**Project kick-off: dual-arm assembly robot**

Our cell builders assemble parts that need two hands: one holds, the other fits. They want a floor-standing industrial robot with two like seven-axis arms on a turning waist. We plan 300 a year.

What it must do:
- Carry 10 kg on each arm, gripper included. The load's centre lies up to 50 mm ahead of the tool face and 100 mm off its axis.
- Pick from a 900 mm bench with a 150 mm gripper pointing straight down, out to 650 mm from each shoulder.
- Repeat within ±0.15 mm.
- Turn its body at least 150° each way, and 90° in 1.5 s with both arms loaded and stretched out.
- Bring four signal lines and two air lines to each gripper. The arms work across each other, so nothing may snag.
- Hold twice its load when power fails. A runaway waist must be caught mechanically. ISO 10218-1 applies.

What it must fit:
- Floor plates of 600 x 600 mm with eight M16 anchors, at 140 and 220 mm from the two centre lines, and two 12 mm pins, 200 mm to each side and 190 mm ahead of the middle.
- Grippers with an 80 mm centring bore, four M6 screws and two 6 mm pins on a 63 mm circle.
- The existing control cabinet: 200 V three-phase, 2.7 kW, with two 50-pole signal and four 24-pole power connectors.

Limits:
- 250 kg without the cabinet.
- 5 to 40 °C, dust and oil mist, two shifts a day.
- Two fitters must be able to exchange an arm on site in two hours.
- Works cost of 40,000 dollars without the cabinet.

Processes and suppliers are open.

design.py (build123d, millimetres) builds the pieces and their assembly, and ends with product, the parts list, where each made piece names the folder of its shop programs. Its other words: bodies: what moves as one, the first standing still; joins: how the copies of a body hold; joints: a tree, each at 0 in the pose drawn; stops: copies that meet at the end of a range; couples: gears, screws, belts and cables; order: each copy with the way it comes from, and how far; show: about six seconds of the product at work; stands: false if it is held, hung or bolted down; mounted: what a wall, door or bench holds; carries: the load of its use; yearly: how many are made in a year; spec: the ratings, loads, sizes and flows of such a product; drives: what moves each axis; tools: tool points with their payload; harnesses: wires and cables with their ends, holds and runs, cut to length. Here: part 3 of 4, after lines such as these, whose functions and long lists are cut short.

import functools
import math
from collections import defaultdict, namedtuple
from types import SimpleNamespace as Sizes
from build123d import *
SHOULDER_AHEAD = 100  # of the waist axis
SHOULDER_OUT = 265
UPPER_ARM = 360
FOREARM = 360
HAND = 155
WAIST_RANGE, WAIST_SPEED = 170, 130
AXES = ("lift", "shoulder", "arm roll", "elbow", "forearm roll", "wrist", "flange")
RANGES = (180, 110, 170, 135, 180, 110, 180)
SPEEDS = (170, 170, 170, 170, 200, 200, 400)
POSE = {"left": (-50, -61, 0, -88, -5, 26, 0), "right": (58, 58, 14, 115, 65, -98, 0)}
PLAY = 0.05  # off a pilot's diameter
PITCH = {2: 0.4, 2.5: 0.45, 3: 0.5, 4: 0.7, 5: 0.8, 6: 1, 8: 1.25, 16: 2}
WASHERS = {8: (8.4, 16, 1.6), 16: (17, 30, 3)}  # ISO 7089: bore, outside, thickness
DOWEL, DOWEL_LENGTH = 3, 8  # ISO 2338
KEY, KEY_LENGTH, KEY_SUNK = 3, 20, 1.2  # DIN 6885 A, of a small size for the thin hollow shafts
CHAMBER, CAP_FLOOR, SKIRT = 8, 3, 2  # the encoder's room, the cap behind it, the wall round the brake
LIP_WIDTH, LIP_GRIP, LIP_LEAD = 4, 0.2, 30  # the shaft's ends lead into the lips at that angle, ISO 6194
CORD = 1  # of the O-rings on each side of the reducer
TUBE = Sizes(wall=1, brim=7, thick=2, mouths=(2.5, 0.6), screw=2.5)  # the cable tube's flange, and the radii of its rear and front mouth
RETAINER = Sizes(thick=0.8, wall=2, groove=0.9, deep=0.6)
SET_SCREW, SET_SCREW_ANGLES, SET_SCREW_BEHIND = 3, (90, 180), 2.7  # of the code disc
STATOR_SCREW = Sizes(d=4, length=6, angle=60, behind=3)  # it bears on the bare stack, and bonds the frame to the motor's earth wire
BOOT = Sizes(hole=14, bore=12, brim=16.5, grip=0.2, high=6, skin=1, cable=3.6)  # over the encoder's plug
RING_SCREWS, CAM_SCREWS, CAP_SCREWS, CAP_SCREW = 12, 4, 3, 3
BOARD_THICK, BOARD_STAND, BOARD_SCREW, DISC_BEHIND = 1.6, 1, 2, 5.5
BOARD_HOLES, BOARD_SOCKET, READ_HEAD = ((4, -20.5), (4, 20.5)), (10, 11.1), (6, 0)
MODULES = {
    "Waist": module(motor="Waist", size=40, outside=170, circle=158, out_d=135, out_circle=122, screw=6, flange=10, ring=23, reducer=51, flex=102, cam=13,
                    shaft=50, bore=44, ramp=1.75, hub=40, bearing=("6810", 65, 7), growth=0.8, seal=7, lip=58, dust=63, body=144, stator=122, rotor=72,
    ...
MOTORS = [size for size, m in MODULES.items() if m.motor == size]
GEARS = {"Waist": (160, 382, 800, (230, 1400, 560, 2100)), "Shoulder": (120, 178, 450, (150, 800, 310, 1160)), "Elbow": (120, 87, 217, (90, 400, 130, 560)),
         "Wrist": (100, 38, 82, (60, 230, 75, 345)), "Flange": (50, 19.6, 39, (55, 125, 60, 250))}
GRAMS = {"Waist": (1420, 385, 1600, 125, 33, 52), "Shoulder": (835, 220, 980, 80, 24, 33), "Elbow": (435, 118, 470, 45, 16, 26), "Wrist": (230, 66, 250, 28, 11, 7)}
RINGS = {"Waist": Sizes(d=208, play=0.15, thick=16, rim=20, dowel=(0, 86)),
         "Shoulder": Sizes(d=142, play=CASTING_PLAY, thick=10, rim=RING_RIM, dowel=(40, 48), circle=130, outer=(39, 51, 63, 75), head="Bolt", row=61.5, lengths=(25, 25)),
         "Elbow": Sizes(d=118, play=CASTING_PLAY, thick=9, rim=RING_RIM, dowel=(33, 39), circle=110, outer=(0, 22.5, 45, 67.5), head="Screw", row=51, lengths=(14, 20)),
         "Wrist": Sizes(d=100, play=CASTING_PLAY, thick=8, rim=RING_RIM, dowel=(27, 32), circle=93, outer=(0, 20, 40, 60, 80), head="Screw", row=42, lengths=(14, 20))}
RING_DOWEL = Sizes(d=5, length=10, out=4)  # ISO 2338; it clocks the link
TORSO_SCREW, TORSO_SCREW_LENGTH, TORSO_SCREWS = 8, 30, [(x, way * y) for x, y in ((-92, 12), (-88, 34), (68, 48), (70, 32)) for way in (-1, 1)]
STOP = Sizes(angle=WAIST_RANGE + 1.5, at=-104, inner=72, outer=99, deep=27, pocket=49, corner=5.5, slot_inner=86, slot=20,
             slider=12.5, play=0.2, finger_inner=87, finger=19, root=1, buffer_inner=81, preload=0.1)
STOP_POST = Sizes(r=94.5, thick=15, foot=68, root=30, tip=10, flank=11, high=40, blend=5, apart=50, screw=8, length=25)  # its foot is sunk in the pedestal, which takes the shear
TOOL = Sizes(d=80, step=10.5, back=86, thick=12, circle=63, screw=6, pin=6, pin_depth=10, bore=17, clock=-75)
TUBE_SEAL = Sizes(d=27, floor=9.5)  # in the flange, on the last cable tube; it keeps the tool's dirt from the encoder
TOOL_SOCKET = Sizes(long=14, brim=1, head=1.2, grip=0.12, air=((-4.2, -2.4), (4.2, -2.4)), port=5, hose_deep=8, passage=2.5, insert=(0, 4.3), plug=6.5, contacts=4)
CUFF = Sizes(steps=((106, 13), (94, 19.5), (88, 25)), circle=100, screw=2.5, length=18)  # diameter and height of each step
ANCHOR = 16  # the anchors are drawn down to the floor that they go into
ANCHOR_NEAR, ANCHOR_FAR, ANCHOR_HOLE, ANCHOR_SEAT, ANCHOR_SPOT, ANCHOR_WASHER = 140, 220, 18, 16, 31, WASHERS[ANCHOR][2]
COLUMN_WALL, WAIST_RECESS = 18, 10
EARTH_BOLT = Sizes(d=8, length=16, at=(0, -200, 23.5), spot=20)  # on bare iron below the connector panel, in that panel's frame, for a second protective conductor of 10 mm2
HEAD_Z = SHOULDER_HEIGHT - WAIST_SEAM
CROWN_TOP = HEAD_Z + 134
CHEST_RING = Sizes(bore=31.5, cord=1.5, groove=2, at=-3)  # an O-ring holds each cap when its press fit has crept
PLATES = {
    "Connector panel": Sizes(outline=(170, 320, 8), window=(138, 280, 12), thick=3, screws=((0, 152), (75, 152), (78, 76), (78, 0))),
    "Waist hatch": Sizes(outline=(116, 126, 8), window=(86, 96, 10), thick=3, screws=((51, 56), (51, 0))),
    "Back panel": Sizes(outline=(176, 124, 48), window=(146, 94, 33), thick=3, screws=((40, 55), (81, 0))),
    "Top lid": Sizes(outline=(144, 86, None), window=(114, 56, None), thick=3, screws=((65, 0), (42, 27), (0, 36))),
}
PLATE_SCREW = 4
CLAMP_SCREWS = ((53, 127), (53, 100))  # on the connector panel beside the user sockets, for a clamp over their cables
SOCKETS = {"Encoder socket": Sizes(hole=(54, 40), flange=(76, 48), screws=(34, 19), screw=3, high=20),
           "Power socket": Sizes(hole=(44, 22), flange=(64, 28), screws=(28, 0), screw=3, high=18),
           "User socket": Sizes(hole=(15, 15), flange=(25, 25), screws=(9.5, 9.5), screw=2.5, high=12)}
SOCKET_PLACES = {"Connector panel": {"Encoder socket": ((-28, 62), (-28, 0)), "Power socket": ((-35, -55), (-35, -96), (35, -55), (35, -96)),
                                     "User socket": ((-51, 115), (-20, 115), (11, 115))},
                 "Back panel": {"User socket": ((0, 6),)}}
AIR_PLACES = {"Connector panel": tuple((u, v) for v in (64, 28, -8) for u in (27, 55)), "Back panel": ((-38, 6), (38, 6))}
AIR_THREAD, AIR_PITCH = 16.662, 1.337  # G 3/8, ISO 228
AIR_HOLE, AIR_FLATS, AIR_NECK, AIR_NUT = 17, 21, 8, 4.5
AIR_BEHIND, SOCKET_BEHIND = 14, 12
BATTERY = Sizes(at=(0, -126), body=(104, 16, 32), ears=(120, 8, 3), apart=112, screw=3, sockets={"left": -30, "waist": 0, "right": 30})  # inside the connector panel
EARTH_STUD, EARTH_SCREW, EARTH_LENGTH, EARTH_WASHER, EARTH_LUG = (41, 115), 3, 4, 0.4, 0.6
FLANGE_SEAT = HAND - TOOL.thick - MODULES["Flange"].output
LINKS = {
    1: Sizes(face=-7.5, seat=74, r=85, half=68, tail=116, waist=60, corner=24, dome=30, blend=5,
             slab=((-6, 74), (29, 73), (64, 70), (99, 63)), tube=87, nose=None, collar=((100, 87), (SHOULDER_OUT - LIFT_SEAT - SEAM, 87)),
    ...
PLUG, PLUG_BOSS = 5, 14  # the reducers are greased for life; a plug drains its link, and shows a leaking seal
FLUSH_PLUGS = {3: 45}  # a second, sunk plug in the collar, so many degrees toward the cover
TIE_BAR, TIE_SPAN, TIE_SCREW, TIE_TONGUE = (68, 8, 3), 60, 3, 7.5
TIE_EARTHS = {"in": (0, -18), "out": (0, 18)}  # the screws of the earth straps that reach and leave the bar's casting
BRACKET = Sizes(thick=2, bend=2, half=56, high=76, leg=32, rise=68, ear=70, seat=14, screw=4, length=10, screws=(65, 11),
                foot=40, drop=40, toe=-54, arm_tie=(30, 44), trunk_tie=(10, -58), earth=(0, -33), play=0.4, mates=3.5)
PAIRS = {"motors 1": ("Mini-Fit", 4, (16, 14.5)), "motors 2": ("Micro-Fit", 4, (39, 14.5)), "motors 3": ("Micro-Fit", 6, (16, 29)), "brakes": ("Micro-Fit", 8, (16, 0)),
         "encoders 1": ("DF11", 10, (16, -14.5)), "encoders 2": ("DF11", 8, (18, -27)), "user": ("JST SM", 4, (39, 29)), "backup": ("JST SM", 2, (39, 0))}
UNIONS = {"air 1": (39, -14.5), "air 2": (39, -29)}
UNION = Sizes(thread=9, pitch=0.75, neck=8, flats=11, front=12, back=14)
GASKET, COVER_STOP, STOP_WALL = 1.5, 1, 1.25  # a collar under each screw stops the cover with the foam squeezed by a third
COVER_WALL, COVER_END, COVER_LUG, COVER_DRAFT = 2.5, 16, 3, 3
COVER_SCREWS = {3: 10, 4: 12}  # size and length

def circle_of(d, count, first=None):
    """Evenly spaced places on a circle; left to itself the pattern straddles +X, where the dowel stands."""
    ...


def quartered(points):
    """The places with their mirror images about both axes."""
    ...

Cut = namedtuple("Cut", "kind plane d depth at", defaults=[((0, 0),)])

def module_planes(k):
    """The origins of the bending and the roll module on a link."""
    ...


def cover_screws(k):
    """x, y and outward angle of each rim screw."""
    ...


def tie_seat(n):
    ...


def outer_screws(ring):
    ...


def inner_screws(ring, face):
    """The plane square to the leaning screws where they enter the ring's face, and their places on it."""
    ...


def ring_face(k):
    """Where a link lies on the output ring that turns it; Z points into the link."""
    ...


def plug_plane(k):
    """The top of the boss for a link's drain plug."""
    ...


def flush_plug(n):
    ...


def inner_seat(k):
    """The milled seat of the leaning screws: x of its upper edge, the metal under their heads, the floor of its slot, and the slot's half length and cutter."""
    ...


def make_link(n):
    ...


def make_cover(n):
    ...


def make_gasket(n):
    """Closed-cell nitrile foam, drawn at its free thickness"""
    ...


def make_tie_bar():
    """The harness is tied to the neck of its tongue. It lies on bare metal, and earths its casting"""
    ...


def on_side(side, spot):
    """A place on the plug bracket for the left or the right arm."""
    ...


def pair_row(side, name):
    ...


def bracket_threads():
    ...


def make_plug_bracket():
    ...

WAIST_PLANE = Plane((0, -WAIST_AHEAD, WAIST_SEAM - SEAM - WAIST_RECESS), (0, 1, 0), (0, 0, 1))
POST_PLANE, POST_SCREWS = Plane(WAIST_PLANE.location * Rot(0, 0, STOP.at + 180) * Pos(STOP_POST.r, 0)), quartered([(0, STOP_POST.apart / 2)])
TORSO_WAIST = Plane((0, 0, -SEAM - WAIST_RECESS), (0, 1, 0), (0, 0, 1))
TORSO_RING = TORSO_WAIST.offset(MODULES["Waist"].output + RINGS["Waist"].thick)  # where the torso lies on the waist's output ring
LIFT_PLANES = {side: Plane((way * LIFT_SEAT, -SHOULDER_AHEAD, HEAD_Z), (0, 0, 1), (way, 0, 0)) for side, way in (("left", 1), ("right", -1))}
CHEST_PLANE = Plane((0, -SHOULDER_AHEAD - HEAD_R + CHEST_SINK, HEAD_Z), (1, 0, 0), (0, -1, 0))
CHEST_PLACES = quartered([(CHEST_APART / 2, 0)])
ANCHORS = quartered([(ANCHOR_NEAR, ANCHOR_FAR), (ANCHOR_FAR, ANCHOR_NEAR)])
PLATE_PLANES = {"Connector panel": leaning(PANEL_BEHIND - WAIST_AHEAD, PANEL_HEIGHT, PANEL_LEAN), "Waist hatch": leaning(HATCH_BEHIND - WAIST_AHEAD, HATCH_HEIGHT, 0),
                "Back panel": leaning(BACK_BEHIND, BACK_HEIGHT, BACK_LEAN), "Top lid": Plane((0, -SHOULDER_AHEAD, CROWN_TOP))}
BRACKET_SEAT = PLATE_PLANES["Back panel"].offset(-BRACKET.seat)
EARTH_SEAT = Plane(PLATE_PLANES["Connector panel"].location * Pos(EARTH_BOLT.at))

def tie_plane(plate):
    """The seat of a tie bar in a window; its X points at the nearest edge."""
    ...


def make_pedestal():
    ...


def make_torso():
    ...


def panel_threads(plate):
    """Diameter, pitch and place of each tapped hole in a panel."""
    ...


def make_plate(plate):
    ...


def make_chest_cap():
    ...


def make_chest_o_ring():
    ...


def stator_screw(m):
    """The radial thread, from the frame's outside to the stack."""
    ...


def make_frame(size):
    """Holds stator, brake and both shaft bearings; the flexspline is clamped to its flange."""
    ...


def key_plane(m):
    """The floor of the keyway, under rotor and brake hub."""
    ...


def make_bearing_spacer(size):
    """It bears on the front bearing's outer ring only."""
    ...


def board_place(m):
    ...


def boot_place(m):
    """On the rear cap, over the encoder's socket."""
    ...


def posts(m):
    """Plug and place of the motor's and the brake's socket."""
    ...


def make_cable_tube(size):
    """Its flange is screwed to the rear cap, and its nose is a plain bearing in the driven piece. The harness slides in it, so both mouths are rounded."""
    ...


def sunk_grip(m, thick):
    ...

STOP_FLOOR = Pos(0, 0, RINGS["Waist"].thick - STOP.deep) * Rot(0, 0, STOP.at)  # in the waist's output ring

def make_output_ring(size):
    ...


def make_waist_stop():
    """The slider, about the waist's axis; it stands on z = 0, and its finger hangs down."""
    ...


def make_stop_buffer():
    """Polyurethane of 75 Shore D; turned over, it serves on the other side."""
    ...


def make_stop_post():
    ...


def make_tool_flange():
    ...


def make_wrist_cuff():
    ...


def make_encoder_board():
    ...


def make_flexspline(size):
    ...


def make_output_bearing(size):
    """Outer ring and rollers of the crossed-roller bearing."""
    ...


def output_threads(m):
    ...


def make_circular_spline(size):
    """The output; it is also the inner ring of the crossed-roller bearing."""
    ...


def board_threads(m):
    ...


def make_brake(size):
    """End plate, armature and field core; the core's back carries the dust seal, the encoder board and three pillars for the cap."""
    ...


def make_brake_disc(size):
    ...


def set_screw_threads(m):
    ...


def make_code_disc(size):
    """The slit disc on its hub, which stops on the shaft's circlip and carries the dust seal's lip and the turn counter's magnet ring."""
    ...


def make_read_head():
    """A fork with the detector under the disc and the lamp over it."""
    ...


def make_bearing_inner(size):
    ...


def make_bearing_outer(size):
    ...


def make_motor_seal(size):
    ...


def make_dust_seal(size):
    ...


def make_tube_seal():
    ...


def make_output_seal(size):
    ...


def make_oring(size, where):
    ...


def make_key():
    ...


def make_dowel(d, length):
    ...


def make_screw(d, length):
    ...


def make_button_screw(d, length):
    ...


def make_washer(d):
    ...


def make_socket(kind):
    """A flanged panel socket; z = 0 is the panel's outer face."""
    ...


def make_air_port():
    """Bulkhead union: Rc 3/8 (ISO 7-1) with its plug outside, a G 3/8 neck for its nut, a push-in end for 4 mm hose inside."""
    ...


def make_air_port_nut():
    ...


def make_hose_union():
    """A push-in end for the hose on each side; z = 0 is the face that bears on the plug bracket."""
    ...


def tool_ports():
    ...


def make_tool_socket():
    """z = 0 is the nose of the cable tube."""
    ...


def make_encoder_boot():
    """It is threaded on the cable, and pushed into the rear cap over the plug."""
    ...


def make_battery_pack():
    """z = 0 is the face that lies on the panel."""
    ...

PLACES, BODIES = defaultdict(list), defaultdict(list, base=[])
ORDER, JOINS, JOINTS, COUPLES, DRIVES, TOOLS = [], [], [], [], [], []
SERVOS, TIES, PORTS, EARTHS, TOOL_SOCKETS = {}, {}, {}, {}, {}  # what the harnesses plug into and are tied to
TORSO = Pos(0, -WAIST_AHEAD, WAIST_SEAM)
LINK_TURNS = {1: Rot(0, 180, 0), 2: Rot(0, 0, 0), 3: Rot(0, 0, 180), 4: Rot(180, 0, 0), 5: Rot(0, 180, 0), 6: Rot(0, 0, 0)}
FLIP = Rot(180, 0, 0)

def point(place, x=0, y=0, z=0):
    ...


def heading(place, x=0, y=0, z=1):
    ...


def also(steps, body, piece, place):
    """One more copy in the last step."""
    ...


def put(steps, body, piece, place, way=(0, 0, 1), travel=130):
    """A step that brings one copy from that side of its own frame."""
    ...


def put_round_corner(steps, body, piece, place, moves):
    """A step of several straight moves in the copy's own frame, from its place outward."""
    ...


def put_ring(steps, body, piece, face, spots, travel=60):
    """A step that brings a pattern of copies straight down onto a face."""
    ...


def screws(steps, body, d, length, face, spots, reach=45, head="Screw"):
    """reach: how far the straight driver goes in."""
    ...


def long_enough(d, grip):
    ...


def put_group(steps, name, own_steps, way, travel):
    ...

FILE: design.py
def build_module(steps, axis, size, holder, still, driven, turned, speed, sense=1):
    """Builds one module aside and screws it into its link. still, turned: its origin on the holder and on the driven body."""
    ratio, rated, peak, _ = GEARS[size]
    m, spins, back, own = MODULES[size], f"{axis} rotor", (0, 0, -1), []
    at = lambda z: still * Pos(0, 0, z)
    motor, wide = m.motor, m.bearing[2]
    frame = put(own, holder, f"{motor} frame", still)
    pressed = [put(own, holder, "Dowel", still * Pos(m.circle / 2, 0, -DOWEL_LENGTH / 2), back, 50)]
    rear = put(own, spins, f"{motor} bearing inner ring", at(m.located), travel=55)
    also(own, holder, f"{motor} bearing outer ring", at(m.located))
    JOINS.append([put(own, holder, f"{motor} retaining ring", at(m.retainers[0]), travel=55), frame, "snap"])
    pressed.append(put(own, holder, f"{motor} motor seal", at(m.retainers[1] - m.seal - 0.1), travel=40))
    JOINS.append([put(own, holder, f"{motor} retaining ring", at(m.retainers[1]), travel=55), frame, "snap"])
    put(own, holder, f"{motor} bearing spacer", at(m.retainers[1] + RETAINER.thick), travel=30)
    spindle = []  # the front bearing is pressed on by its inner ring; then the shaft is pressed through the rear one, whose inner ring stands on a sleeve
    shaft, front = put(spindle, spins, f"{size} shaft", still), put(spindle, spins, f"{motor} bearing inner ring", at(m.hub - wide), back, 100)
    also(spindle, holder, f"{motor} bearing outer ring", at(m.hub - wide))
    put_group(own, f"{axis} spindle", spindle, heading(still), 100)
    own.append({"put": [], "path": [[4 * v for v in heading(still, 1, 0, 0)], [-60 * v for v in heading(still)]]})
    also(own, spins, "Key", still * key_plane(m).location)
    stator, rotor = put(own, holder, f"{motor} stator", still, back, 70), also(own, spins, f"{motor} rotor", still)
    put(own, holder, "Stator screw", still * stator_screw(m).plane.offset(STATOR_SCREW.length - (m.body - m.stator + PLAY) / 2).location, travel=30)
    brake = put(own, holder, f"{motor} brake", still, back, 45)
    also(own, spins, f"{motor} brake disc", still)
    JOINS.append([put(own, spins, f"{motor} shaft circlip", at(m.clip), back, 35), shaft, "snap"])
    JOINS.append([put(own, holder, f"{motor} dust seal", at(m.core), back, 35), brake, "press"])
    put(own, spins, f"{motor} code disc", still, back, 35)
    for thread in set_screw_threads(m):
        put(own, spins, "Set screw", still * thread.plane.offset(-PLAY / 2).location, travel=50)
    reader, board_at = [], still * board_place(m)
    board = put(reader, holder, "Encoder board", board_at)
    head = put(reader, holder, "Read head", board_at * Pos(*READ_HEAD, BOARD_THICK), travel=15)
    put_group(own, f"{axis} encoder", reader, heading(board_at, 1, 0, 0), 60)
    screws(own, holder, BOARD_SCREW, 5, board_at * Pos(0, 0, BOARD_THICK), BOARD_HOLES)
    cap = put(own, holder, f"{motor} rear cap", still, back, 35)
    screws(own, holder, CAP_SCREW, long_enough(CAP_SCREW, m.step - m.rear), at(m.rear) * FLIP, circle_of(m.cap_circle, CAP_SCREWS, 0))
    tube = put(own, holder, f"{size} cable tube", still, back, 140)
    put_ring(own, holder, "Tube screw", at(m.rear - TUBE.thick) * FLIP, m.tube_screws)
    cam = put(own, spins, f"{size} wave generator", still, travel=35)
    put(own, holder, f"{motor} frame O ring", at(m.flange + 0.4), travel=70)
    reducer = []  # the dowel is pressed in while the circular spline's back lies on the anvil; then the flexspline goes in from behind
    spline = put(reducer, driven, f"{size} circular spline", turned)
    also(reducer, holder, f"{size} crossed roller bearing", still)
    pin = put(reducer, driven, "Dowel", turned * Pos(m.out_circle / 2, 0, m.output - DOWEL_LENGTH / 2), travel=20)
    put(reducer, holder, f"{size} flexspline", still, back, 70)
    put_group(own, f"{axis} reducer", reducer, heading(still), 70)
    screws(own, spins, m.cam_screw, 2 * m.collar, at(m.cam_seat + m.collar), circle_of(m.cam_circle, CAM_SCREWS))  # once the cam has settled in the mesh
    put(own, driven, f"{motor} output O ring", turned * Pos(0, 0, m.output - 0.4), travel=20)
    put_group(steps, f"{axis} module", own, heading(still), 130)
    screws(steps, holder, m.screw, m.mount_length, at(m.flange + m.ring), circle_of(m.circle, RING_SCREWS))
    JOINS.extend([[piece, frame, "press"] for piece in pressed] + [[front, shaft, "press"], [rear, shaft, "press"], [pin, spline, "press"]])
    JOINS.extend([[stator, frame, "glue"], [rotor, shaft, "glue"], [head, board, "solder"]])
    JOINTS.append({"name": spins, "type": "hinge", "on": holder, "moves": spins, "at": point(still), "axis": heading(still)})
    COUPLES.append({"follows": spins, "drive": axis, "ratio": sense * (ratio + 1), "between": [cam, spline], "unit": True})
    DRIVES.append({"joint": axis, "by": [stator, rotor], "rated": rated, "peak": peak, "speed": speed, "brake": True})
    SERVOS[axis] = Sizes(m=m, body=holder, place=still, stator=stator, brake=brake, board=board, cap=cap, tube=tube)


def hinge(name, on, moves, place, axis, limit, angle=0):
    JOINTS.append({"name": name, "type": "hinge", "on": on, "moves": moves, "at": point(place), "axis": heading(place, *axis), "range": [-limit - angle, limit - angle]})

def with_seals(body, piece, place, size, turned):
    """The steps that press the seals into a piece which closes a reducer."""
    own, m = [], MODULES[size]
    name, face = put(own, body, piece, place), turned * Pos(0, 0, m.output)
    if size == "Flange":
        JOINS.append([put(own, body, "Tube seal", face * Pos(0, 0, TUBE_SEAL.floor - LIP_WIDTH), (0, 0, -1), 30), name, "press"])
    JOINS.append([put(own, body, f"{m.motor} output seal", face * Pos(0, 0, LIP_WIDTH + 0.5) * FLIP, travel=70), name, "press"])
    return own


def output_screws(body, m, turned, grip):
    screws(ORDER, body, m.screw, long_enough(m.screw, grip), turned * Pos(0, 0, m.output + grip), circle_of(m.out_circle, RING_SCREWS))


def fit_ring(axis, body, size, turned):
    """An output ring with its seal and dowel, and the waist's with its stop, screwed on in the open."""
    m, ring = MODULES[size], RINGS[size]
    face = turned * Pos(0, 0, m.output)
    own = with_seals(body, f"{size} output ring", face, size, turned)
    pin = put(own, body, "Ring dowel", face * Pos(*ring.dowel, ring.thick + RING_DOWEL.out - RING_DOWEL.length), travel=20)
    JOINS.append([pin, own[0]["put"][0], "press"])
    if size == "Waist":
        put(own, body, "Waist stop", face * STOP_FLOOR, travel=60)
        middle = face * STOP_FLOOR * Pos(0, 0, (STOP.deep - STOP.play) / 2)
        put(own, body, "Stop buffer", middle, travel=40)
        also(own, body, "Stop buffer", middle * FLIP)
    put_group(ORDER, f"{axis} ring", own, heading(face), 70)
    output_screws(body, m, turned, sunk_grip(m, ring.thick))


def fit_earth(steps, body, face):
    """An earth screw with room for the lug under it; gives the screw and the lug's seat."""
    return put(steps, body, "Earth screw", face * Pos(0, 0, EARTH_LUG), travel=30), face


def fit_tie_bar(body, place, name, earths=TIE_EARTHS, moves=((0, 0, 40),)):
    TIES[name] = put_round_corner(ORDER, body, "Tie bar", place, moves), place
    screws(ORDER, body, TIE_SCREW, 8, place * Pos(0, 0, TIE_BAR[2]), quartered([(0, TIE_SPAN / 2)]))
    for way in earths:
        EARTHS[name, way] = fit_earth(ORDER, body, place * Pos(*TIE_EARTHS[way], TIE_BAR[2]))


def fit_plug_bracket():
    b, place = BRACKET, TORSO * BRACKET_SEAT.offset(-BRACKET.rise).location
    TIES["torso"] = put_round_corner(ORDER, "torso", "Plug bracket", place, ((0, 0, 100), (0, 25, 0), (0, 0, 30))), place  # its foot hooks in first
    screws(ORDER, "torso", b.screw, b.length, place * Pos(0, 0, b.rise + b.thick), quartered([b.screws]))
    put_ring(ORDER, "torso", "Hose union", place * Pos(0, 0, b.thick), [on_side(side, spot) for side in POSE for spot in UNIONS.values()], 100)
    EARTHS["torso", "in"] = fit_earth(ORDER, "torso", place * Pos(*b.earth, b.thick) * Rot(0, 0, 90))


def arm_frames(side):
    """The frame after each of the seven axes: X along the arm, Z along the bending axes."""
    frame = TORSO * Pos(0, -SHOULDER_AHEAD, HEAD_Z) * (Rot(90, 0, 0) if side == "left" else Rot(0, 0, 180) * Rot(-90, 0, 0))
    frames = {}
    for n, (angle, step) in enumerate(zip(POSE[side], (SHOULDER_OUT, 0, UPPER_ARM, 0, FOREARM, 0, HAND)), 1):
        frames[n] = frame = frame * Pos(step, 0, 0) * (Rot(angle, 0, 0) if n % 2 else Rot(0, 0, angle))
    return frames


def build_arm(side):
    frames = arm_frames(side)
    body = {0: "torso", **{n: f"{side} link {n}" for n in LINKS}, 7: f"{side} tool"}
    link = {n: frames[n] * LINK_TURNS[n] for n in LINKS}
    bend, roll = ({n: link[n] * module_planes(LINKS[n])[i].location for n in LINKS} for i in (0, 1))
    roll[0] = TORSO * LIFT_PLANES[side].location
    roll[7] = frames[7] * Plane((FLANGE_SEAT - HAND, 0, 0), (0, 0, 1), (1, 0, 0)).location * Rot(0, 0, TOOL.clock)
    for n, k in LINKS.items():
        axis, speed, piece = f"{side} {AXES[n - 1]}", SPEEDS[n - 1], f"Link {n}"
        hinge(axis, body[n - 1], body[n], frames[n], (1, 0, 0) if n % 2 else (0, 0, 1), RANGES[n - 1], POSE[side][n - 1])
        size, origin = (k.roll.module, roll) if n % 2 else (k.bend.module, bend)
        m, sense = MODULES[size], -1 if n == 4 else 1
        if n == len(LINKS):  # the hand carries the wrist's module, and goes on with it
            seal = put(ORDER, body[n - 1], f"{size} output seal", bend[n - 1] * Pos(0, 0, m.output + LIP_WIDTH + 0.5) * FLIP, travel=70)
            JOINS.append([seal, f"Link {n - 1}-{len(PLACES[f'Link {n - 1}'])}", "press"])
            own = []
            put(own, body[n], piece, link[n])
            build_module(own, axis, size, body[n], bend[n], body[n - 1], bend[n - 1], speed)
            put_group(ORDER, body[n], own, heading(link[n]), 110)
            output_screws(body[n - 1], m, bend[n - 1], m.floor)
            continue
        build_module(ORDER, axis, size, body[n - 1], origin[n - 1], body[n], origin[n], speed, sense)
        if n % 2:
            ring, face = RINGS[size], ring_face(k)
            entry, row = inner_screws(ring, face)
            fit_ring(axis, body[n], size, roll[n])
            put(ORDER, body[n], piece, link[n], (-1, 0, 0), 100)
            screws(ORDER, body[n], m.screw, ring.lengths[0], link[n] * face.offset(face.origin.X - k.collar[0][0]).location, outer_screws(ring), k.tail + k.r, ring.head)
            screws(ORDER, body[n], m.screw, ring.lengths[1], link[n] * entry.offset(inner_seat(k).grip).location, row, k.tail + k.r)
        else:
            put_group(ORDER, body[n], with_seals(body[n], piece, link[n], size, bend[n]), heading(bend[n]), 140)
            output_screws(body[n], m, bend[n], m.floor)
    m, axis = MODULES["Flange"], f"{side} {AXES[-1]}"
    hinge(axis, body[6], body[7], frames[7], (1, 0, 0), RANGES[-1], POSE[side][-1])
    build_module(ORDER, axis, "Flange", body[6], roll[6], body[7], roll[7], SPEEDS[-1])
    put(ORDER, body[6], "Wrist cuff", roll[6], travel=45)
    screws(ORDER, body[6], CUFF.screw, CUFF.length, roll[6] * Pos(0, 0, CUFF.steps[0][1]), circle_of(CUFF.circle, RING_SCREWS, 0))
    for n, k in LINKS.items():
        if n < len(LINKS):
            fit_tie_bar(body[n], link[n] * tie_seat(n).location, body[n])
        if k.plug:
            put(ORDER, body[n], "Plug", link[n] * plug_plane(k).location, travel=10)
        if n in FLUSH_PLUGS:
            put(ORDER, body[n], "Flush plug", link[n] * flush_plug(n).plane.offset(-0.2).location, travel=10)
    return link[6], roll[7]


def finish_hand(side, link, turned):
    """With the last module plugged in, the tie bar slides under the harness. The tool's lines are put on their socket, which is pressed in; the flange goes over it."""
    servo, body = SERVOS[f"{side} {AXES[-1]}"], f"{side} tool"
    fit_tie_bar(servo.body, link * tie_seat(len(LINKS)).location, servo.body, ["in"], ((0, 45, 0), (0, 0, 40)))
    m, nose = servo.m, servo.place * Pos(0, 0, servo.m.output + servo.m.nose)
    TOOL_SOCKETS[side] = nose, put(ORDER, servo.body, "Tool socket", nose, travel=20)
    JOINS.append([TOOL_SOCKETS[side][1], servo.tube, "press"])
    own = with_seals(body, "Tool flange", turned * Pos(0, 0, m.output), "Flange", turned)
    put_group(ORDER, body, own, heading(turned), 30)
    output_screws(body, m, turned, sunk_grip(m, TOOL.thick))
    TOOLS.append({"on": own[0]["put"][0], "at": point(turned, z=m.output + TOOL.thick), "payload_kg": 10})


def build_panel(body, plate, place):
    """A panel with its sockets and air ports, built aside."""
    own, face = [], place * Pos(0, 0, PLATES[plate].thick)
    put(own, body, plate, place)
    for kind, spots in SOCKET_PLACES[plate].items():
        s = SOCKETS[kind]
        PORTS.update({copy: (face * Pos(*spot), plate) for copy, spot in zip(put_ring(own, body, kind, face, spots), spots)})
        screws(own, body, s.screw, 6, face * Pos(0, 0, 3), [(u + a, v + b) for u, v in spots for a, b in quartered([s.screws])])
    spots = AIR_PLACES[plate]
    PORTS.update({copy: (face * Pos(*spot), plate) for copy, spot in zip(put_ring(own, body, "Air port", face, spots), spots)})
    put_ring(own, body, "Air port nut", place * FLIP, [(u, -v) for u, v in spots])
    if plate == "Connector panel":
        put_ring(own, body, "Plate screw", face, CLAMP_SCREWS)
        screw, seat = fit_earth(own, body, place * Pos(*EARTH_STUD) * FLIP)
        PORTS[screw] = seat, plate
        pack = place * Pos(*BATTERY.at) * FLIP
        PORTS[put(own, body, "Battery pack", pack, travel=30)] = pack, plate
        screws(own, body, BATTERY.screw, 6, pack * Pos(0, 0, BATTERY.ears[2]), quartered([(BATTERY.apart / 2, 0)]))
    put_group(ORDER, plate, own, heading(place), 40)


def build_robot():
    put(ORDER, "base", "Pedestal", Pos())
    put_ring(ORDER, "base", "Anchor washer", Pos(0, 0, ANCHOR_SEAT), ANCHORS)
    put_ring(ORDER, "base", "Anchor bolt", Pos(0, 0, ANCHOR_SEAT + ANCHOR_WASHER), ANCHORS, 60)
    put(ORDER, "base", "Earth washer", EARTH_SEAT.location, travel=30)
    put(ORDER, "base", "Earth bolt", EARTH_SEAT.offset(WASHERS[EARTH_BOLT.d][2]).location, travel=60)
    turned = TORSO * TORSO_WAIST.location
    hinge("waist", "base", "torso", TORSO, (0, 0, 1), WAIST_RANGE)
    build_module(ORDER, "waist", "Waist", "base", WAIST_PLANE.location, "torso", turned, WAIST_SPEED)
    put(ORDER, "base", "Stop post", POST_PLANE.location, travel=70)
    screws(ORDER, "base", STOP_POST.screw, STOP_POST.length, POST_PLANE.offset(WAIST_RECESS).location, POST_SCREWS)
    fit_ring("waist", "torso", "Waist", turned)
    torso = put(ORDER, "torso", "Torso", TORSO, travel=100)
    screws(ORDER, "torso", TORSO_SCREW, TORSO_SCREW_LENGTH, TORSO * TORSO_RING.offset(MODULES["Waist"].floor).location, TORSO_SCREWS, CROWN_TOP)
    fit_tie_bar("base", tie_plane("Connector panel").location, "panel", [])
    fit_tie_bar("base", tie_plane("Waist hatch").location, "base")
    fit_plug_bracket()
    fit_tie_bar("torso", TORSO * tie_plane("Top lid").location, "head")
    hands = {side: build_arm(side) for side in POSE}
    for servo in SERVOS.values():
        JOINS.append([put(ORDER, servo.body, "Encoder boot", servo.place * boot_place(servo.m), travel=5), servo.cap, "press"])
    for side, places in hands.items():
        finish_hand(side, *places)
    for plate, body, owner in (("Connector panel", "base", Pos()), ("Back panel", "torso", TORSO), ("Waist hatch", "base", Pos()), ("Top lid", "torso", TORSO)):
        place = owner * PLATE_PLANES[plate].location
        build_panel(body, plate, place) if plate in SOCKET_PLACES else put(ORDER, body, plate, place, travel=40)
        put_ring(ORDER, body, "Plate screw", place * Pos(0, 0, PLATES[plate].thick), quartered(PLATES[plate].screws))
    for spot in CHEST_PLACES:
        own, place = [], TORSO * CHEST_PLANE.location * Pos(*spot)
        cap = put(own, "torso", "Chest cap", place)
        put(own, "torso", "Chest O ring", place * Pos(0, 0, CHEST_RING.at), (0, 0, -1), 15)
        put_group(ORDER, f"{cap} with its ring", own, heading(place), 30)
        JOINS.append([cap, torso, "press"])
    for side in POSE:
        frames = arm_frames(side)
        for n, k in LINKS.items():
            body, seat = f"{side} link {n}", frames[n] * LINK_TURNS[n] * Pos(0, 0, k.seat)
            put(ORDER, body, f"Gasket {n}", seat * Pos(0, 0, (COVER_STOP - GASKET) / 2), travel=40)
            put(ORDER, body, f"Cover {n}", seat * Pos(0, 0, COVER_STOP), travel=40)
            put_ring(ORDER, body, f"Cover screw M{k.screw}", seat * Pos(0, 0, COVER_STOP + COVER_LUG), [spot[:2] for spot in cover_screws(k)])


build_robot()


# ================================================================ the harnesses
# Two trunks run from the connector panel to the plug bracket. The arms' plugs pass the lift's bore, so that an arm comes off wired; a spare cell then goes on its backup plug.
# Through the joints nothing is jacketed or braided: fine PTFE wires, thin data pairs and hoses lie loose and greased from tie to tie, so that each bends on its own
# diameter and slides its twist along the whole free length. That is 2 mm or more for each degree: 500 degrees a metre, which the hoses bear; the pairs bear 740, the wires 1700 and more.
ENCODER_CORES = (("+5V", "red", 0.1), ("GND", "black", 0.1), ("VBAT", "orange", 0.00001), ("GND", "brown", 0.00001), ("D+", "blue", 0.02), ("D-", "white", 0.02),
                 ("SCREEN", "grey", 0))  # the last is the screen's drain wire
SIGNAL_PINS, BATTERY_PINS = (1, 2, 5, 6, 7), (3, 4)
MOTOR_CORES = (("U", "red"), ("V", "white"), ("W", "blue"), ("PE", "green-yellow"))
BRAKE_CORES = (("brake 24V", "yellow"), ("brake 0V", "grey"))
USER_CORES = (("line 1", "brown"), ("line 2", "blue"), ("line 3", "black"), ("line 4", "white"))
CONTACTS = {"Encoder socket": {"by": "D-sub 50", "amps": 3}, "Power socket": {"by": "heavy-duty 24", "amps": 15}, "User socket": {"by": "push-pull 12", "amps": 2}}
DATA_PAIR, HOSE, BRAKE_AMPS, USER_AMPS = {"kind": "1x2x0.08 screened PTFE twisted pair robot cable", "d": 2.7}, 4, 0.33, 1
FLEX, STRAP = "flex PTFE 600 V", "AWG16 flex PTFE green-yellow"
BUNDLE = {"trunk": 16, "head": 14, 1: 14, 2: 13, 3: 12, 4: 11, 5: 10, 6: 10}  # across, at each tie
# Free lengths through each joint, from tie to tie or to where the tool's lines part; then from the nearest tie to the joint's motor, brake and encoder.
FREE = {"waist": (344, 90, 110, 110), "lift": (404, 95, 120, 130), "shoulder": (234, 120, 115, 110), "arm roll": (342, 105, 120, 120),
        "elbow": (272, 135, 130, 135), "forearm roll": (360, 115, 130, 125), "wrist": (220, 94, 90, 128), "flange": (111, 52, 62, 68)}
# Where the fitter leads the bundle in each link: from the tie to the bending joint's bore, and to the roll joint's. Links 2 to 5 store the twist's length in a sweep to the side.
WAYS = {1: (((20, 0, 81), (-5, 0, 48)), ((82, 6, 76), (92, 12, 40), (109, 0, 4), (140, 0, 0))),
        2: (((14, 0, 71), (-4, 0, 42)), ((82, 11, 79), (95, 20, 66), (100, 21, 46), (100, 14, 26), (109, 5, 10), (127, 0, 0))),
        3: (((59, 10, 67), (43, 17, 71), (25, 17, 72), (9, 13, 64), (-1, 7, 50), (-3, 2, 33)), ((121, 13, 49), (124, 21, 34), (126, 20, 16), (133, 12, 2), (147, 3, -4))),
        4: (((18, 0, 69), (-1, 0, 55), (-5, 0, 32)), ((69, -4, 67), (87, -19, 66), (102, -33, 57), (112, -34, 36), (118, -23, 17), (131, -9, 4), (151, 0, -2))),
        5: (((39, 5, 61), (26, 8, 65), (11, 7, 64), (1, 4, 55), (-3, 0, 26)), ((95, -13, 47), (101, -21, 34), (103, -21, 18), (108, -13, 5), (120, -3, -2))),
        6: (((14, 0, 55), (-2, 0, 30)), ((58, 0, 48), (63, 0, 22), (74, 0, 2)))}
TRUNK_WAYS = {"left": ((-8, 58, -86), (-16, 30, -74), (3, 7, -52), (8, 0, 70)), "right": ((-28, 60, -92), (-36, 22, -84), (-4, -9, -58), (-8, 0, 70))}  # from the waist module's seat
RISER, SERVICE_LOOP, HEAD_RUN = 440, 50, 235  # up the pedestal; spare at each panel, so that it comes off; from the plug bracket to the head's tie
PANEL_RUN, PANEL_WAY = 280, ((0, 45, 50), (0, 58, 5), (0, 25, -50))  # the back panel's lines go over the plug bracket's top
HOSE_BOW = (0, 18, -52)  # behind each air inlet
EARTH_TAIL, SPLICE_TAIL, TOOL_TAIL = 50, 60, 30
TAIL_SLACK, PLUG_BACK = 1.18, 10  # of the tails at the plug bracket, from where they leave their plugs


def new_harness(name):
    return Sizes(name=name, after=f"Encoder boot-{len(SERVOS)}", ends={}, holds={}, runs=[], wires=[], cables=[])


def tie_to(harness, name, aside, height):
    bar, place = TIES[name]
    harness.holds[name] = {"tie": bar, "at": point(place, -TIE_TONGUE, aside * heading(place, 0, 1, 0)[0], height), "along": heading(place, 1, 0, 0)}


def wire_port(harness, copy, name=None, aside=0):
    """A socket, air port, earth stud or battery socket of a panel, and its tail from the nearest tie."""
    place, panel = PORTS[copy]
    kind = copy.rsplit("-", 1)[0]
    if kind in CONTACTS:
        end = {"on": f"{panel}-1", "drawn": copy, **CONTACTS[kind], "keyed": "coding pins", "fitted_in_place": True, "at": point(place, z=-SOCKET_BEHIND)}
    elif kind == "Air port":
        end = {"on": copy, "by": "fitting", "at": point(place, z=-AIR_BEHIND)}
    elif kind == "Battery pack":
        end = {"on": copy, "by": "JST PH 2", "at": point(place, aside, 0, BATTERY.body[2]), "out": heading(place), "row": heading(place, 1, 0, 0), "keyed": "label"}
    else:
        end = {"on": copy, "by": f"ring M{EARTH_SCREW}", "at": point(place), "out": heading(place, 0, 1, 0), "row": heading(place)}
    harness.ends[name or copy] = {"out": heading(place, z=-1), **end}
    if panel == "Back panel":
        way = [PANEL_RUN, *(point(TIES["torso"][1], *spot) for spot in PANEL_WAY), "torso"]
    else:
        way = [5 * round(max(math.dist(end["at"], harness.holds["panel"]["at"]), 1.6 * SERVICE_LOOP) / 5) + SERVICE_LOOP, "panel"]
        if kind == "Air port":
            way.insert(1, point(place, *HOSE_BOW))
    harness.runs.append({"via": [name or copy, *way], **({"cover": "ties"} if kind in CONTACTS else {})})


def wire_earth(harness, tie, way):
    """The lug on one of the earth screws beside a tie; gives its pin."""
    (screw, seat), name = EARTHS[tie, way], f"{tie} earth {way}"
    harness.ends[name] = {"on": screw, "by": f"ring M{EARTH_SCREW}", "at": point(seat), "out": heading(seat, -1, 0, 0), "row": heading(seat)}
    harness.runs.append([name, EARTH_TAIL + BRACKET.drop * (tie == "torso"), tie])
    return f"{name}.1"


def wire_pairs(harness, side, other, way):
    """One half of the plug pairs, with its tie on the bracket; way is -1 for the trunk's half, behind the plate, and 1 for the arm's."""
    (bracket, place), b = TIES["torso"], BRACKET
    tie = (b.half - b.thick - BUNDLE["head"] / 2 - 0.5, *b.arm_tie) if way > 0 else (*b.trunk_tie, -b.drop - BUNDLE["trunk"] / 2 - 1)
    harness.holds["torso"] = {"tie": bracket, "at": point(place, *on_side(side, tie)), "along": heading(place, 0, 1, 0)}
    for name, (family, _, spot) in PAIRS.items():
        harness.ends[name] = {"on": bracket, "by": f"{family} {'2x' * (family != 'JST SM')}{pair_row(side, name)}", "mates": f"{other}.{name}", "keyed": "pin count",
                              "at": point(place, *on_side(side, spot), b.mates), "out": heading(place, z=way), "row": heading(place, 1, 0, 0), "fitted_in_place": way < 0}
    for number, (name, spot) in enumerate(UNIONS.items(), 1 + len(UNIONS) * (side == "right")):
        harness.ends[name] = {"on": f"Hose union-{number}", "by": "fitting", "out": heading(place, z=way),
                              "at": point(place, *on_side(side, spot), b.thick + (UNION.front if way > 0 else -UNION.back))}
    for name, spot in ({name: pair[2] for name, pair in PAIRS.items()} | UNIONS).items():
        harness.runs.append(["torso", max(round(TAIL_SLACK * math.dist((*spot, b.mates + way * PLUG_BACK), tie)), EARTH_TAIL), name])


def pins(plug, before, count):
    return [f"{plug}.{before + pin + 1}" for pin in range(count)]


def pair_pins(index):
    """The pins of the plug pairs for an arm's axis: those of motor and brake, and the encoder's."""
    motors, encoders = min(index // 2, 2), index // 4
    return pins(f"motors {motors + 1}", 4 * (index - 2 * motors), 4) + pins("brakes", 2 * index, 2), pins(f"encoders {encoders + 1}", index % 4 * 5, 5)


def panel_pins(axis):
    """The same on the connector panel's sockets."""
    index = list(SERVOS).index(axis)
    return pins(f"Power socket-{index // 4 + 1}", index % 4 * 6, 6), pins(f"Encoder socket-{index // 8 + 1}", index % 8 * 5, 5)


def servo_pins(harness, axis, tie, battery):
    """The same on the axis's own plugs, which this adds with their branches from the tie. battery: the two pins that back its encoder up."""
    servo = SERVOS[axis]
    for unit, copy, (plug, place), row in zip(("motor", "brake"), (servo.stator, servo.brake), posts(servo.m), ((1, 0, 0), (0, 1, 0))):
        mouth = servo.place * place
        harness.ends[f"{axis} {unit}"] = {"on": copy, "by": plug, "at": point(mouth), "out": heading(mouth), "row": heading(mouth, *row), "keyed": "label"}
    harness.ends[f"{axis} encoder"] = {"board": servo.board, "ref": "J1", "keyed": "label"}
    for unit, length in zip(("motor", "brake", "encoder"), FREE[axis.split(" ", 1)[-1]][1:]):
        harness.runs.append({"via": [tie, length, f"{axis} {unit}"], **({"cover": "twisted"} if unit != "encoder" else {})})
    wire_backup(harness, battery, [f"{axis} encoder.{pin}" for pin in BATTERY_PINS])
    return pins(f"{axis} motor", 0, 4) + pins(f"{axis} brake", 0, 2), [f"{axis} encoder.{pin}" for pin in SIGNAL_PINS]


def wire_axis(harness, axis, starts, ends):
    """Three phases, earth and the brake's two wires; the encoder's supply, and its screened data pair."""
    m, signals = SERVOS[axis].m, [ENCODER_CORES[pin - 1] for pin in SIGNAL_PINS]
    cores = [("PE", f"{m.wire} {FLEX} {colour}") if net == "PE" else (f"{axis} {net}", f"{m.wire} {FLEX} {colour}", m.amps) for net, colour in MOTOR_CORES]
    cores += [(f"{axis} {net}", f"AWG26 {FLEX} {colour}", BRAKE_AMPS) for net, colour in BRAKE_CORES]
    cores += [(net, f"AWG28 {FLEX} {colour}", amps) for net, colour, amps in signals[:2]]
    harness.wires += [[net, start, end, *wire] for start, end, (net, *wire) in zip(starts[0] + starts[1], ends[0] + ends[1], cores)]
    first, last = ([pin.split(".") for pin in side[1][2:]] for side in (starts, ends))
    name = lambda net: net if net[0] != "D" else f"{axis} {net}" + f">{net}" * (last[0][0] == f"{axis} encoder")
    harness.cables.append({**DATA_PAIR, "from": first[0][0], "to": last[0][0],
                           "cores": [[name(net), start, end, *rest] for (_, start), (_, end), (net, *rest) in zip(first, last, signals[2:])]})


def wire_backup(harness, starts, ends):
    for pin, start, end in zip(BATTERY_PINS, starts, ends):
        net, colour, amps = ENCODER_CORES[pin - 1]
        harness.wires.append([net, start, end, f"AWG28 {FLEX} {colour}", amps])


def wire_user(harness, number, starts, ends):
    """Four user lines and two hoses."""
    harness.wires += [[f"user {number} {net}", f"{starts[0]}.{pin}", f"{ends[0]}.{pin}", f"AWG26 {FLEX} {colour}", USER_AMPS] for pin, (net, colour) in enumerate(USER_CORES, 1)]
    harness.cables += [{"kind": "PU hose 4x2.5", "d": HOSE, "from": start, "to": end} for start, end in zip(starts[1:], ends[1:])]


def user_ports(harness, number):
    ports = [f"User socket-{number}", f"Air port-{2 * number - 1}", f"Air port-{2 * number}"]
    for copy in ports:
        wire_port(harness, copy)
    return ports


def battery_plug(harness, name):
    wire_port(harness, "Battery pack-1", f"{name} battery", BATTERY.sockets[name])
    return pins(f"{name} battery", 0, 2)


def build_trunk(side):
    """It feeds the plug pairs of one arm. The left one also serves the waist and earths the torso to the pedestal, the right one serves the back panel and earths pedestal and connector panel."""
    harness = new_harness(f"{side.title()} trunk")
    number, aside = (1, BUNDLE["trunk"] / 2) if side == "left" else (2, -BUNDLE["trunk"] / 2)
    for name in ("panel", "base"):
        tie_to(harness, name, aside, -BUNDLE["trunk"] / 2 - 1)
    wire_pairs(harness, side, f"{side.title()} arm", -1)
    bore = [point(Pos(WAIST_PLANE.origin), *spot) for spot in TRUNK_WAYS[side]]
    harness.runs += [{"via": ["panel", RISER, "base"], "cover": "braid"}, ["base", FREE["waist"][0], *bore, "torso"]]
    for copy in (f"Encoder socket-{number}", f"Power socket-{2 * number - 1}", f"Power socket-{2 * number}"):
        wire_port(harness, copy)
    wire_backup(harness, battery_plug(harness, side), pins("backup", 0, 2))
    for index, axis in enumerate(AXES):
        wire_axis(harness, f"{side} {axis}", panel_pins(f"{side} {axis}"), pair_pins(index))
    wire_user(harness, number, user_ports(harness, number), ["user", *UNIONS])
    return harness


def build_trunks():
    left, right = (build_trunk(side) for side in POSE)
    wire_axis(left, "waist", panel_pins("waist"), servo_pins(left, "waist", "base", battery_plug(left, "waist")))
    wire_user(right, 3, user_ports(right, 3), user_ports(right, 4))
    stud = f"Earth screw-{len(PLACES['Earth screw'])}"
    wire_port(right, stud)
    right.wires += [["PE", "Power socket-4.24", f"{stud}.1", STRAP], ["PE", "Power socket-4.23", wire_earth(right, "base", "out"), STRAP]]
    left.wires.append(["PE", wire_earth(left, "base", "in"), wire_earth(left, "torso", "in"), STRAP])
    return vars(left), vars(right)


def wire_tool(harness, side, body):
    """The ends on the tool's socket, and where they part in the last tube; gives their names."""
    (place, socket), s = TOOL_SOCKETS[side], TOOL_SOCKET
    ends = {"tool lines": ("solder", s.insert), **{f"tool {name}": ("fitting", spot) for name, spot in zip(UNIONS, s.air)}}
    harness.holds["tool"] = {"body": body, "at": point(place, z=-s.long - TOOL_TAIL), "along": heading(place)}
    for name, (by, spot) in ends.items():
        harness.ends[name] = {"on": socket, "by": by, "at": point(place, *spot, -s.long), "out": heading(place, z=-1), "row": heading(place, 1, 0, 0), "pitch": 1.5}
        harness.runs.append(["tool", TOOL_TAIL + 1, name])
    return list(ends)


def build_arm_harness(side):
    """From the plug pairs through every bore of one arm, with an earth strap across each joint but the flange's."""
    harness, frames = new_harness(f"{side.title()} arm"), arm_frames(side)
    number, aside = (1, BUNDLE["head"] / 2) if side == "left" else (2, -BUNDLE["head"] / 2)
    stations = ["head", *(f"{side} link {n}" for n in LINKS), "tool"]
    tie_to(harness, "head", aside, -BUNDLE["head"] / 2 - 1)
    for n in LINKS:
        tie_to(harness, stations[n], 0, TIE_BAR[2] + BUNDLE[n] / 2)
    wire_pairs(harness, side, f"{side.title()} trunk", 1)
    harness.runs.append({"via": ["torso", HEAD_RUN, "head"], "cover": "braid"})
    splices = {"backup plus": -22, "backup minus": -28}
    for name, height in splices.items():
        bar = Pos(3 * aside, 0) * TIES["head"][1]
        harness.ends[name] = {"by": "splice", "body": "torso", "at": point(bar, -SPLICE_TAIL, 0, height), "along": heading(bar, 1, 0, 0)}
        harness.runs.append(["head", SPLICE_TAIL, name])
    backup = [f"{name}.1" for name in splices]
    wire_backup(harness, pins("backup", 0, 2), backup)
    way = lambda n, joint: [point(frames[n] * LINK_TURNS[n], *spot) for spot in WAYS[n][joint]] if n in LINKS else []
    lift = SERVOS[f"{side} lift"]
    into_lift = [point(TORSO, aside, -SHOULDER_AHEAD - 55, HEAD_Z + 50), point(lift.place, z=lift.m.rear)]
    for n, name in enumerate(AXES, 1):
        axis = f"{side} {name}"
        harness.runs.append([stations[n - 1], FREE[name][0], *(way(n - 1, n % 2) or into_lift), *way(n, n % 2)[::-1], stations[n]])
        if n in LINKS:
            leaves = "in" if (n, side) == (1, "right") else "out"
            harness.wires.append(["PE", wire_earth(harness, stations[n - 1], leaves), wire_earth(harness, stations[n], "in"), STRAP])
        wire_axis(harness, axis, pair_pins(n - 1), servo_pins(harness, axis, stations[n if name == "wrist" else n - 1], backup))
    hand = stations[-2]
    wire_user(harness, number, ["user", *UNIONS], wire_tool(harness, side, hand))
    harness.holds[hand]["after"] = harness.ends[f"{hand} earth in"]["after"] = TOOL_SOCKETS[side][1]
    return vars(harness)


# ================================================================ the list of pieces
WHITE, BLUE, BLACK = "#efeee8 paint", "#2b46a0 plastic", "blackened steel"


def threads(cut):
    return [{"male": False, "d": cut.d, "pitch": PITCH[cut.d], "from": point(cut.plane.location, u, v), "to": point(cut.plane.location, u, v, -cut.depth)} for u, v in cut.at]

def list_pieces():
    made = {"Pedestal": ("cast iron", WHITE), "Torso": ("aluminium A356", WHITE), "Chest cap": ("acetal (POM)", "#efeee8 plastic"),
            "Connector panel": ("steel DC01", WHITE), "Back panel": ("steel DC01", WHITE), "Waist hatch": ("steel DC01", WHITE),
            "Top lid": ("aluminium 5052-H32", WHITE), "Tool flange": ("steel C45", "nickel"),
            "Waist stop": ("alloy steel 42CrMo4", BLACK), "Stop post": ("alloy steel 42CrMo4", BLACK), "Stop buffer": ("TPU", "#c98a2b plastic"),
            "Wrist cuff": ("aluminium 6061-T6", WHITE), "Tie bar": ("stainless steel 304", "stainless steel"), "Plug bracket": ("stainless steel 304", "stainless steel"),
            "Encoder board": ("FR4", "green plastic")}
    for n in LINKS:
        made |= {f"Link {n}": ("aluminium A356", WHITE), f"Cover {n}": ("PC-ABS", BLUE), f"Gasket {n}": ("foam", "black rubber")}
    for size in MODULES:
        made |= {f"{size} shaft": ("alloy steel 42CrMo4", "steel"), f"{size} cable tube": ("acetal (POM)", "#efeee8 plastic")}
    made |= {f"{size} {part}": ("aluminium 6061-T6", "aluminium") for size in MOTORS for part in ("frame", "rear cap")}
    made |= {f"{size} bearing spacer": ("spring steel", "steel") for size in MOTORS}
    made |= {f"{size} output ring": ("aluminium 7075-T6", "aluminium") for size in RINGS}
    pieces = {name: {"folder": name.lower().replace(" ", "_"), "material": material, "finish": finish} for name, (material, finish) in made.items()}

    sheets = {plate: (PLATES[plate].thick, panel_threads(plate)) for plate in SOCKET_PLACES} | {"Plug bracket": (BRACKET.thick, bracket_threads())}
    for name, (thick, holes) in sheets.items():
        pieces[name]["threads"] = [{"male": False, "d": d, "pitch": pitch, "from": [*spot, thick], "to": [*spot, 0]} for d, pitch, spot in holes]

    pieces["Tie bar"]["threads"] = threads(Cut("tap", Plane.XY.offset(TIE_BAR[2]), EARTH_SCREW, TIE_BAR[2], TIE_EARTHS.values()))

    def buy(name, bought, material, finish, grams=None, **more):
        pieces[name] = {"bought": bought, "material": material, "finish": finish, **({"grams": grams} if grams else {}), **more}

    for size, (ratio, _, _, weights) in GEARS.items():
        m = MODULES[size]
        unit = f"strain wave reducer, {'short ' * (size == 'Flange')}hollow hat type with crossed-roller bearing, size {m.size}, ratio {ratio}"
        for part, grams in zip(("flexspline", "crossed roller bearing", "wave generator", "circular spline"), weights):
            buy(f"{size} {part}", unit, "bearing steel 100Cr6", "steel", grams)
        pieces[f"{size} circular spline"]["threads"] = threads(output_threads(m))
    for size in MOTORS:
        m, (stator, rotor, brake, lining, disc, bearing) = MODULES[size], GRAMS[size]
        motor = f"frameless AC servo motor {m.stator} x {m.stack}, 200 V {m.watts} W {m.amps} A, 3500 rpm"
        holding = f"spring-applied holding brake 24 V 8 W, {m.holds} N m"
        ball = f"thin ball bearing {m.bearing[0]} 2Z C3, {m.shaft} x {m.bearing[1]} x {m.bearing[2]}"
        buy(f"{size} stator", motor, "electrical steel M270-35A", "copper", stator)
        buy(f"{size} rotor", motor, "steel C45", "nickel", rotor)
        buy(f"{size} brake", holding, "mild steel S235", BLACK, brake, threads=threads(board_threads(m)))
        buy(f"{size} brake disc", holding, "steel C45", "steel", lining)
        buy(f"{size} code disc", f"absolute encoder slit disc on hard-anodised hub with two-pole magnet ring, bore {m.neck}", "aluminium 6061-T6", "chrome", disc,
            threads=[thread for cut in set_screw_threads(m) for thread in threads(cut)])
        buy(f"{size} bearing inner ring", ball, "bearing steel 100Cr6", "steel", round(bearing / 3))
        buy(f"{size} bearing outer ring", ball, "bearing steel 100Cr6", "steel", round(2 * bearing / 3))
        buy(f"{size} motor seal", f"low-friction rotary shaft lip seal {m.shaft} x {m.bearing[1]} x {m.seal} FKM", "rubber FKM", "brown rubber")
        buy(f"{size} retaining ring", f"flat-wire retaining ring (circlip) for bore {m.bearing[1]}, {RETAINER.wall} x {RETAINER.thick}", "spring steel", BLACK, flexible=True)
        buy(f"{size} shaft circlip", f"flat-wire retaining ring (circlip) for shaft {m.neck}, {RETAINER.wall} x {RETAINER.thick}", "spring steel", BLACK, flexible=True)
        buy(f"{size} dust seal", f"springless dust lip seal {m.code_hub} x {m.dust} x {LIP_WIDTH} FKM, PTFE-faced to run dry", "rubber FKM", "brown rubber")
        buy(f"{size} output seal", f"low-friction rotary shaft lip seal {m.shaft} x {m.lip} x {LIP_WIDTH} FKM", "rubber FKM", "brown rubber")
        for where, bore in m.orings.items():
            pieces[f"{size} {where} O ring"] = {"bought": f"ORING {bore}x{CORD}"}
    buy("Read head", "optical absolute encoder read head, LED and detector array, 5 V 25 mA", "PBT-GF30", "black plastic", 1)
    buy("Key", f"parallel key DIN 6885 A {KEY} x {KEY} x {KEY_LENGTH}", "steel C45", "steel")
    buy("Anchor bolt", f"floor anchor M{ANCHOR}", "steel C45", BLACK)
    buy("Earth screw", f"socket screw M{EARTH_SCREW}x{EARTH_LENGTH} with captive toothed lock washer", "bolt steel 23MnB4", "zinc steel",
        threads=[{"male": True, "d": EARTH_SCREW, "pitch": PITCH[EARTH_SCREW], "from": [0, 0, 0], "to": [0, 0, EARTH_WASHER - EARTH_LENGTH]}])
    buy("Encoder socket", "flanged signal socket, 50 crimp contacts for AWG 30 to 26, 50 V 3 A", "zinc", "grey paint", 120)
    buy("Power socket", "flanged power socket, 24 crimp contacts for AWG 26 to 16, 600 V 15 A", "zinc", "grey paint", 80)
    buy("User socket", "round flanged socket LF10WBRB-12, 125 V 2 A", "zinc", "nickel", 15)
    buy("Air port", "bulkhead union Rc3/8 to 4 mm push-in, neck G3/8, plugged", "brass C360", "nickel", 40,
        threads=[{"male": True, "d": AIR_THREAD, "pitch": AIR_PITCH, "from": [0, 0, 0], "to": [0, 0, -AIR_NECK]}])
    buy("Air port nut", "lock nut G3/8", "brass C360", "nickel",
        threads=[{"male": False, "d": AIR_THREAD, "pitch": AIR_PITCH, "from": [0, 0, 0], "to": [0, 0, AIR_NUT]}])
    buy("Hose union", f"bulkhead union, {HOSE} mm push-in at both ends, neck M{UNION.thread}x{UNION.pitch}", "brass C360", "nickel", 9,
        threads=[{"male": True, "d": UNION.thread, "pitch": UNION.pitch, "from": [0, 0, 0], "to": [0, 0, -UNION.neck]}])
    buy("Tool socket", f"sealed round hybrid socket {TOOL.bore}, four solder contacts 50 V 2 A, two air ports M{TOOL_SOCKET.port} to {HOSE} mm push-in", "PBT-GF30", "black plastic", 6,
        threads=threads(tool_ports()))
    buy("Tube seal", f"rotary shaft lip seal {MODULES['Flange'].tube} x {TUBE_SEAL.d} x {LIP_WIDTH} FKM", "rubber FKM", "brown rubber")
    buy("Encoder boot", f"rubber grommet, domed, for hole {BOOT.hole}", "rubber NBR", "black rubber")
    buy("Battery pack", "encoder backup battery pack 3.6 V 10 Ah, primary lithium cells with protection diodes and fuse, three JST PH 2 sockets", "ABS", "black plastic", 95)
    pieces |= {name: {"bought": name.replace("Screw", "ISO4762"), "finish": "zinc steel"} for name in PLACES if name.startswith("Screw")}
    pieces |= {name: {"bought": name.replace("Bolt", "ISO4017"), "finish": "zinc steel"} for name in PLACES if name.startswith("Bolt")}
    return pieces | {"Dowel": {"bought": f"ISO2338 {DOWEL}x{DOWEL_LENGTH}"}, "Plug": {"bought": f"ISO7380 M{PLUG}x6", "finish": "zinc steel"},
                     "Ring dowel": {"bought": f"ISO2338 {RING_DOWEL.d}x{RING_DOWEL.length}"},
                     "Chest O ring": {"bought": f"ORING {CHEST_RING.bore}x{CHEST_RING.cord}"},
                     "Set screw": {"bought": f"ISO4026 M{SET_SCREW}x{SET_SCREW}", "finish": BLACK},
                     "Stator screw": {"bought": f"ISO4026 M{STATOR_SCREW.d}x{STATOR_SCREW.length}", "finish": "zinc steel"},
                     "Flush plug": {"bought": f"ISO4026 M{PLUG}x{PLUG}", "finish": "zinc steel"},
                     "Earth bolt": {"bought": f"ISO4017 M{EARTH_BOLT.d}x{EARTH_BOLT.length}", "finish": "zinc steel"},
                     "Earth washer": {"bought": f"ISO7089 M{EARTH_BOLT.d}", "finish": "zinc steel"},
                     "Tube screw": {"bought": f"ISO7380 M{TUBE.screw}x{TUBE.thick + CAP_FLOOR}", "finish": "zinc steel"},
                     "Plate screw": {"bought": f"ISO7380 M{PLATE_SCREW}x10", "finish": "zinc steel"},
                     **{f"Cover screw M{d}": {"bought": f"ISO4762 M{d}x{length}", "finish": BLACK} for d, length in COVER_SCREWS.items()},
                     "Anchor washer": {"bought": f"ISO7089 M{ANCHOR}", "finish": BLACK}}


if __name__ == "__main__":
    assembly = Compound(children=[
        *[place * make_pedestal() for place in PLACES["Pedestal"]],  # Pedestal
        *[place * make_torso() for place in PLACES["Torso"]],  # Torso
        *[place * make_link(1) for place in PLACES["Link 1"]],  # Link 1
        *[place * make_link(2) for place in PLACES["Link 2"]],  # Link 2
        *[place * make_link(3) for place in PLACES["Link 3"]],  # Link 3
        *[place * make_link(4) for place in PLACES["Link 4"]],  # Link 4
        *[place * make_link(5) for place in PLACES["Link 5"]],  # Link 5
        *[place * make_link(6) for place in PLACES["Link 6"]],  # Link 6
        *[place * make_cover(1) for place in PLACES["Cover 1"]],  # Cover 1
        *[place * make_cover(2) for place in PLACES["Cover 2"]],  # Cover 2
        *[place * make_cover(3) for place in PLACES["Cover 3"]],  # Cover 3
        *[place * make_cover(4) for place in PLACES["Cover 4"]],  # Cover 4
        *[place * make_cover(5) for place in PLACES["Cover 5"]],  # Cover 5
        *[place * make_cover(6) for place in PLACES["Cover 6"]],  # Cover 6
        *[place * make_gasket(1) for place in PLACES["Gasket 1"]],  # Gasket 1
        *[place * make_gasket(2) for place in PLACES["Gasket 2"]],  # Gasket 2
        *[place * make_gasket(3) for place in PLACES["Gasket 3"]],  # Gasket 3
        *[place * make_gasket(4) for place in PLACES["Gasket 4"]],  # Gasket 4
        *[place * make_gasket(5) for place in PLACES["Gasket 5"]],  # Gasket 5
        *[place * make_gasket(6) for place in PLACES["Gasket 6"]],  # Gasket 6
        *[place * make_air_port() for place in PLACES["Air port"]],  # Air port
        *[place * make_air_port_nut() for place in PLACES["Air port nut"]],  # Air port nut
        *[place * make_screw(ANCHOR, ANCHOR_SEAT + ANCHOR_WASHER) for place in PLACES["Anchor bolt"]],  # Anchor bolt
        *[place * make_washer(ANCHOR) for place in PLACES["Anchor washer"]],  # Anchor washer
        *[place * make_plate("Back panel") for place in PLACES["Back panel"]],  # Back panel
        *[place * make_battery_pack() for place in PLACES["Battery pack"]],  # Battery pack
        *[place * make_chest_o_ring() for place in PLACES["Chest O ring"]],  # Chest O ring
        *[place * make_chest_cap() for place in PLACES["Chest cap"]],  # Chest cap
        *[place * make_plate("Connector panel") for place in PLACES["Connector panel"]],  # Connector panel
        *[place * make_dowel(DOWEL, DOWEL_LENGTH) for place in PLACES["Dowel"]],  # Dowel
        *[place * make_encoder_board() for place in PLACES["Encoder board"]],  # Encoder board
        *[place * make_encoder_boot() for place in PLACES["Encoder boot"]],  # Encoder boot
        *[place * make_socket("Encoder socket") for place in PLACES["Encoder socket"]],  # Encoder socket
        *[place * make_hose_union() for place in PLACES["Hose union"]],  # Hose union
        *[place * make_key() for place in PLACES["Key"]],  # Key
        *[place * make_plug_bracket() for place in PLACES["Plug bracket"]],  # Plug bracket
        *[place * make_button_screw(PLUG, 6) for place in PLACES["Plug"]],  # Plug
        *[place * make_socket("Power socket") for place in PLACES["Power socket"]],  # Power socket
        *[place * make_read_head() for place in PLACES["Read head"]],  # Read head
        *[place * make_dowel(RING_DOWEL.d, RING_DOWEL.length) for place in PLACES["Ring dowel"]],  # Ring dowel
        *[place * make_stop_buffer() for place in PLACES["Stop buffer"]],  # Stop buffer
        *[place * make_stop_post() for place in PLACES["Stop post"]],  # Stop post
        *[place * make_tie_bar() for place in PLACES["Tie bar"]],  # Tie bar
        *[place * make_tool_flange() for place in PLACES["Tool flange"]],  # Tool flange
        *[place * make_tool_socket() for place in PLACES["Tool socket"]],  # Tool socket
        *[place * make_plate("Top lid") for place in PLACES["Top lid"]],  # Top lid
        *[place * make_tube_seal() for place in PLACES["Tube seal"]],  # Tube seal
        *[place * make_socket("User socket") for place in PLACES["User socket"]],  # User socket
        *[place * make_plate("Waist hatch") for place in PLACES["Waist hatch"]],  # Waist hatch
        *[place * make_waist_stop() for place in PLACES["Waist stop"]],  # Waist stop
        *[place * make_wrist_cuff() for place in PLACES["Wrist cuff"]],  # Wrist cuff
        *[place * make_bearing_inner("Elbow") for place in PLACES["Elbow bearing inner ring"]],  # Elbow bearing inner ring
        *[place * make_bearing_outer("Elbow") for place in PLACES["Elbow bearing outer ring"]],  # Elbow bearing outer ring
        *[place * make_bearing_spacer("Elbow") for place in PLACES["Elbow bearing spacer"]],  # Elbow bearing spacer
        *[place * make_brake("Elbow") for place in PLACES["Elbow brake"]],  # Elbow brake
        *[place * make_brake_disc("Elbow") for place in PLACES["Elbow brake disc"]],  # Elbow brake disc
        *[place * make_cable_tube("Elbow") for place in PLACES["Elbow cable tube"]],  # Elbow cable tube
        *[place * make_circular_spline("Elbow") for place in PLACES["Elbow circular spline"]],  # Elbow circular spline
        *[place * make_code_disc("Elbow") for place in PLACES["Elbow code disc"]],  # Elbow code disc
        *[place * make_output_bearing("Elbow") for place in PLACES["Elbow crossed roller bearing"]],  # Elbow crossed roller bearing
        *[place * make_dust_seal("Elbow") for place in PLACES["Elbow dust seal"]],  # Elbow dust seal
        *[place * make_flexspline("Elbow") for place in PLACES["Elbow flexspline"]],  # Elbow flexspline
        *[place * make_frame("Elbow") for place in PLACES["Elbow frame"]],  # Elbow frame
        *[place * make_oring("Elbow", "frame") for place in PLACES["Elbow frame O ring"]],  # Elbow frame O ring
        *[place * make_motor_seal("Elbow") for place in PLACES["Elbow motor seal"]],  # Elbow motor seal
        *[place * make_oring("Elbow", "output") for place in PLACES["Elbow output O ring"]],  # Elbow output O ring
        *[place * make_output_ring("Elbow") for place in PLACES["Elbow output ring"]],  # Elbow output ring
        *[place * make_output_seal("Elbow") for place in PLACES["Elbow output seal"]],  # Elbow output seal
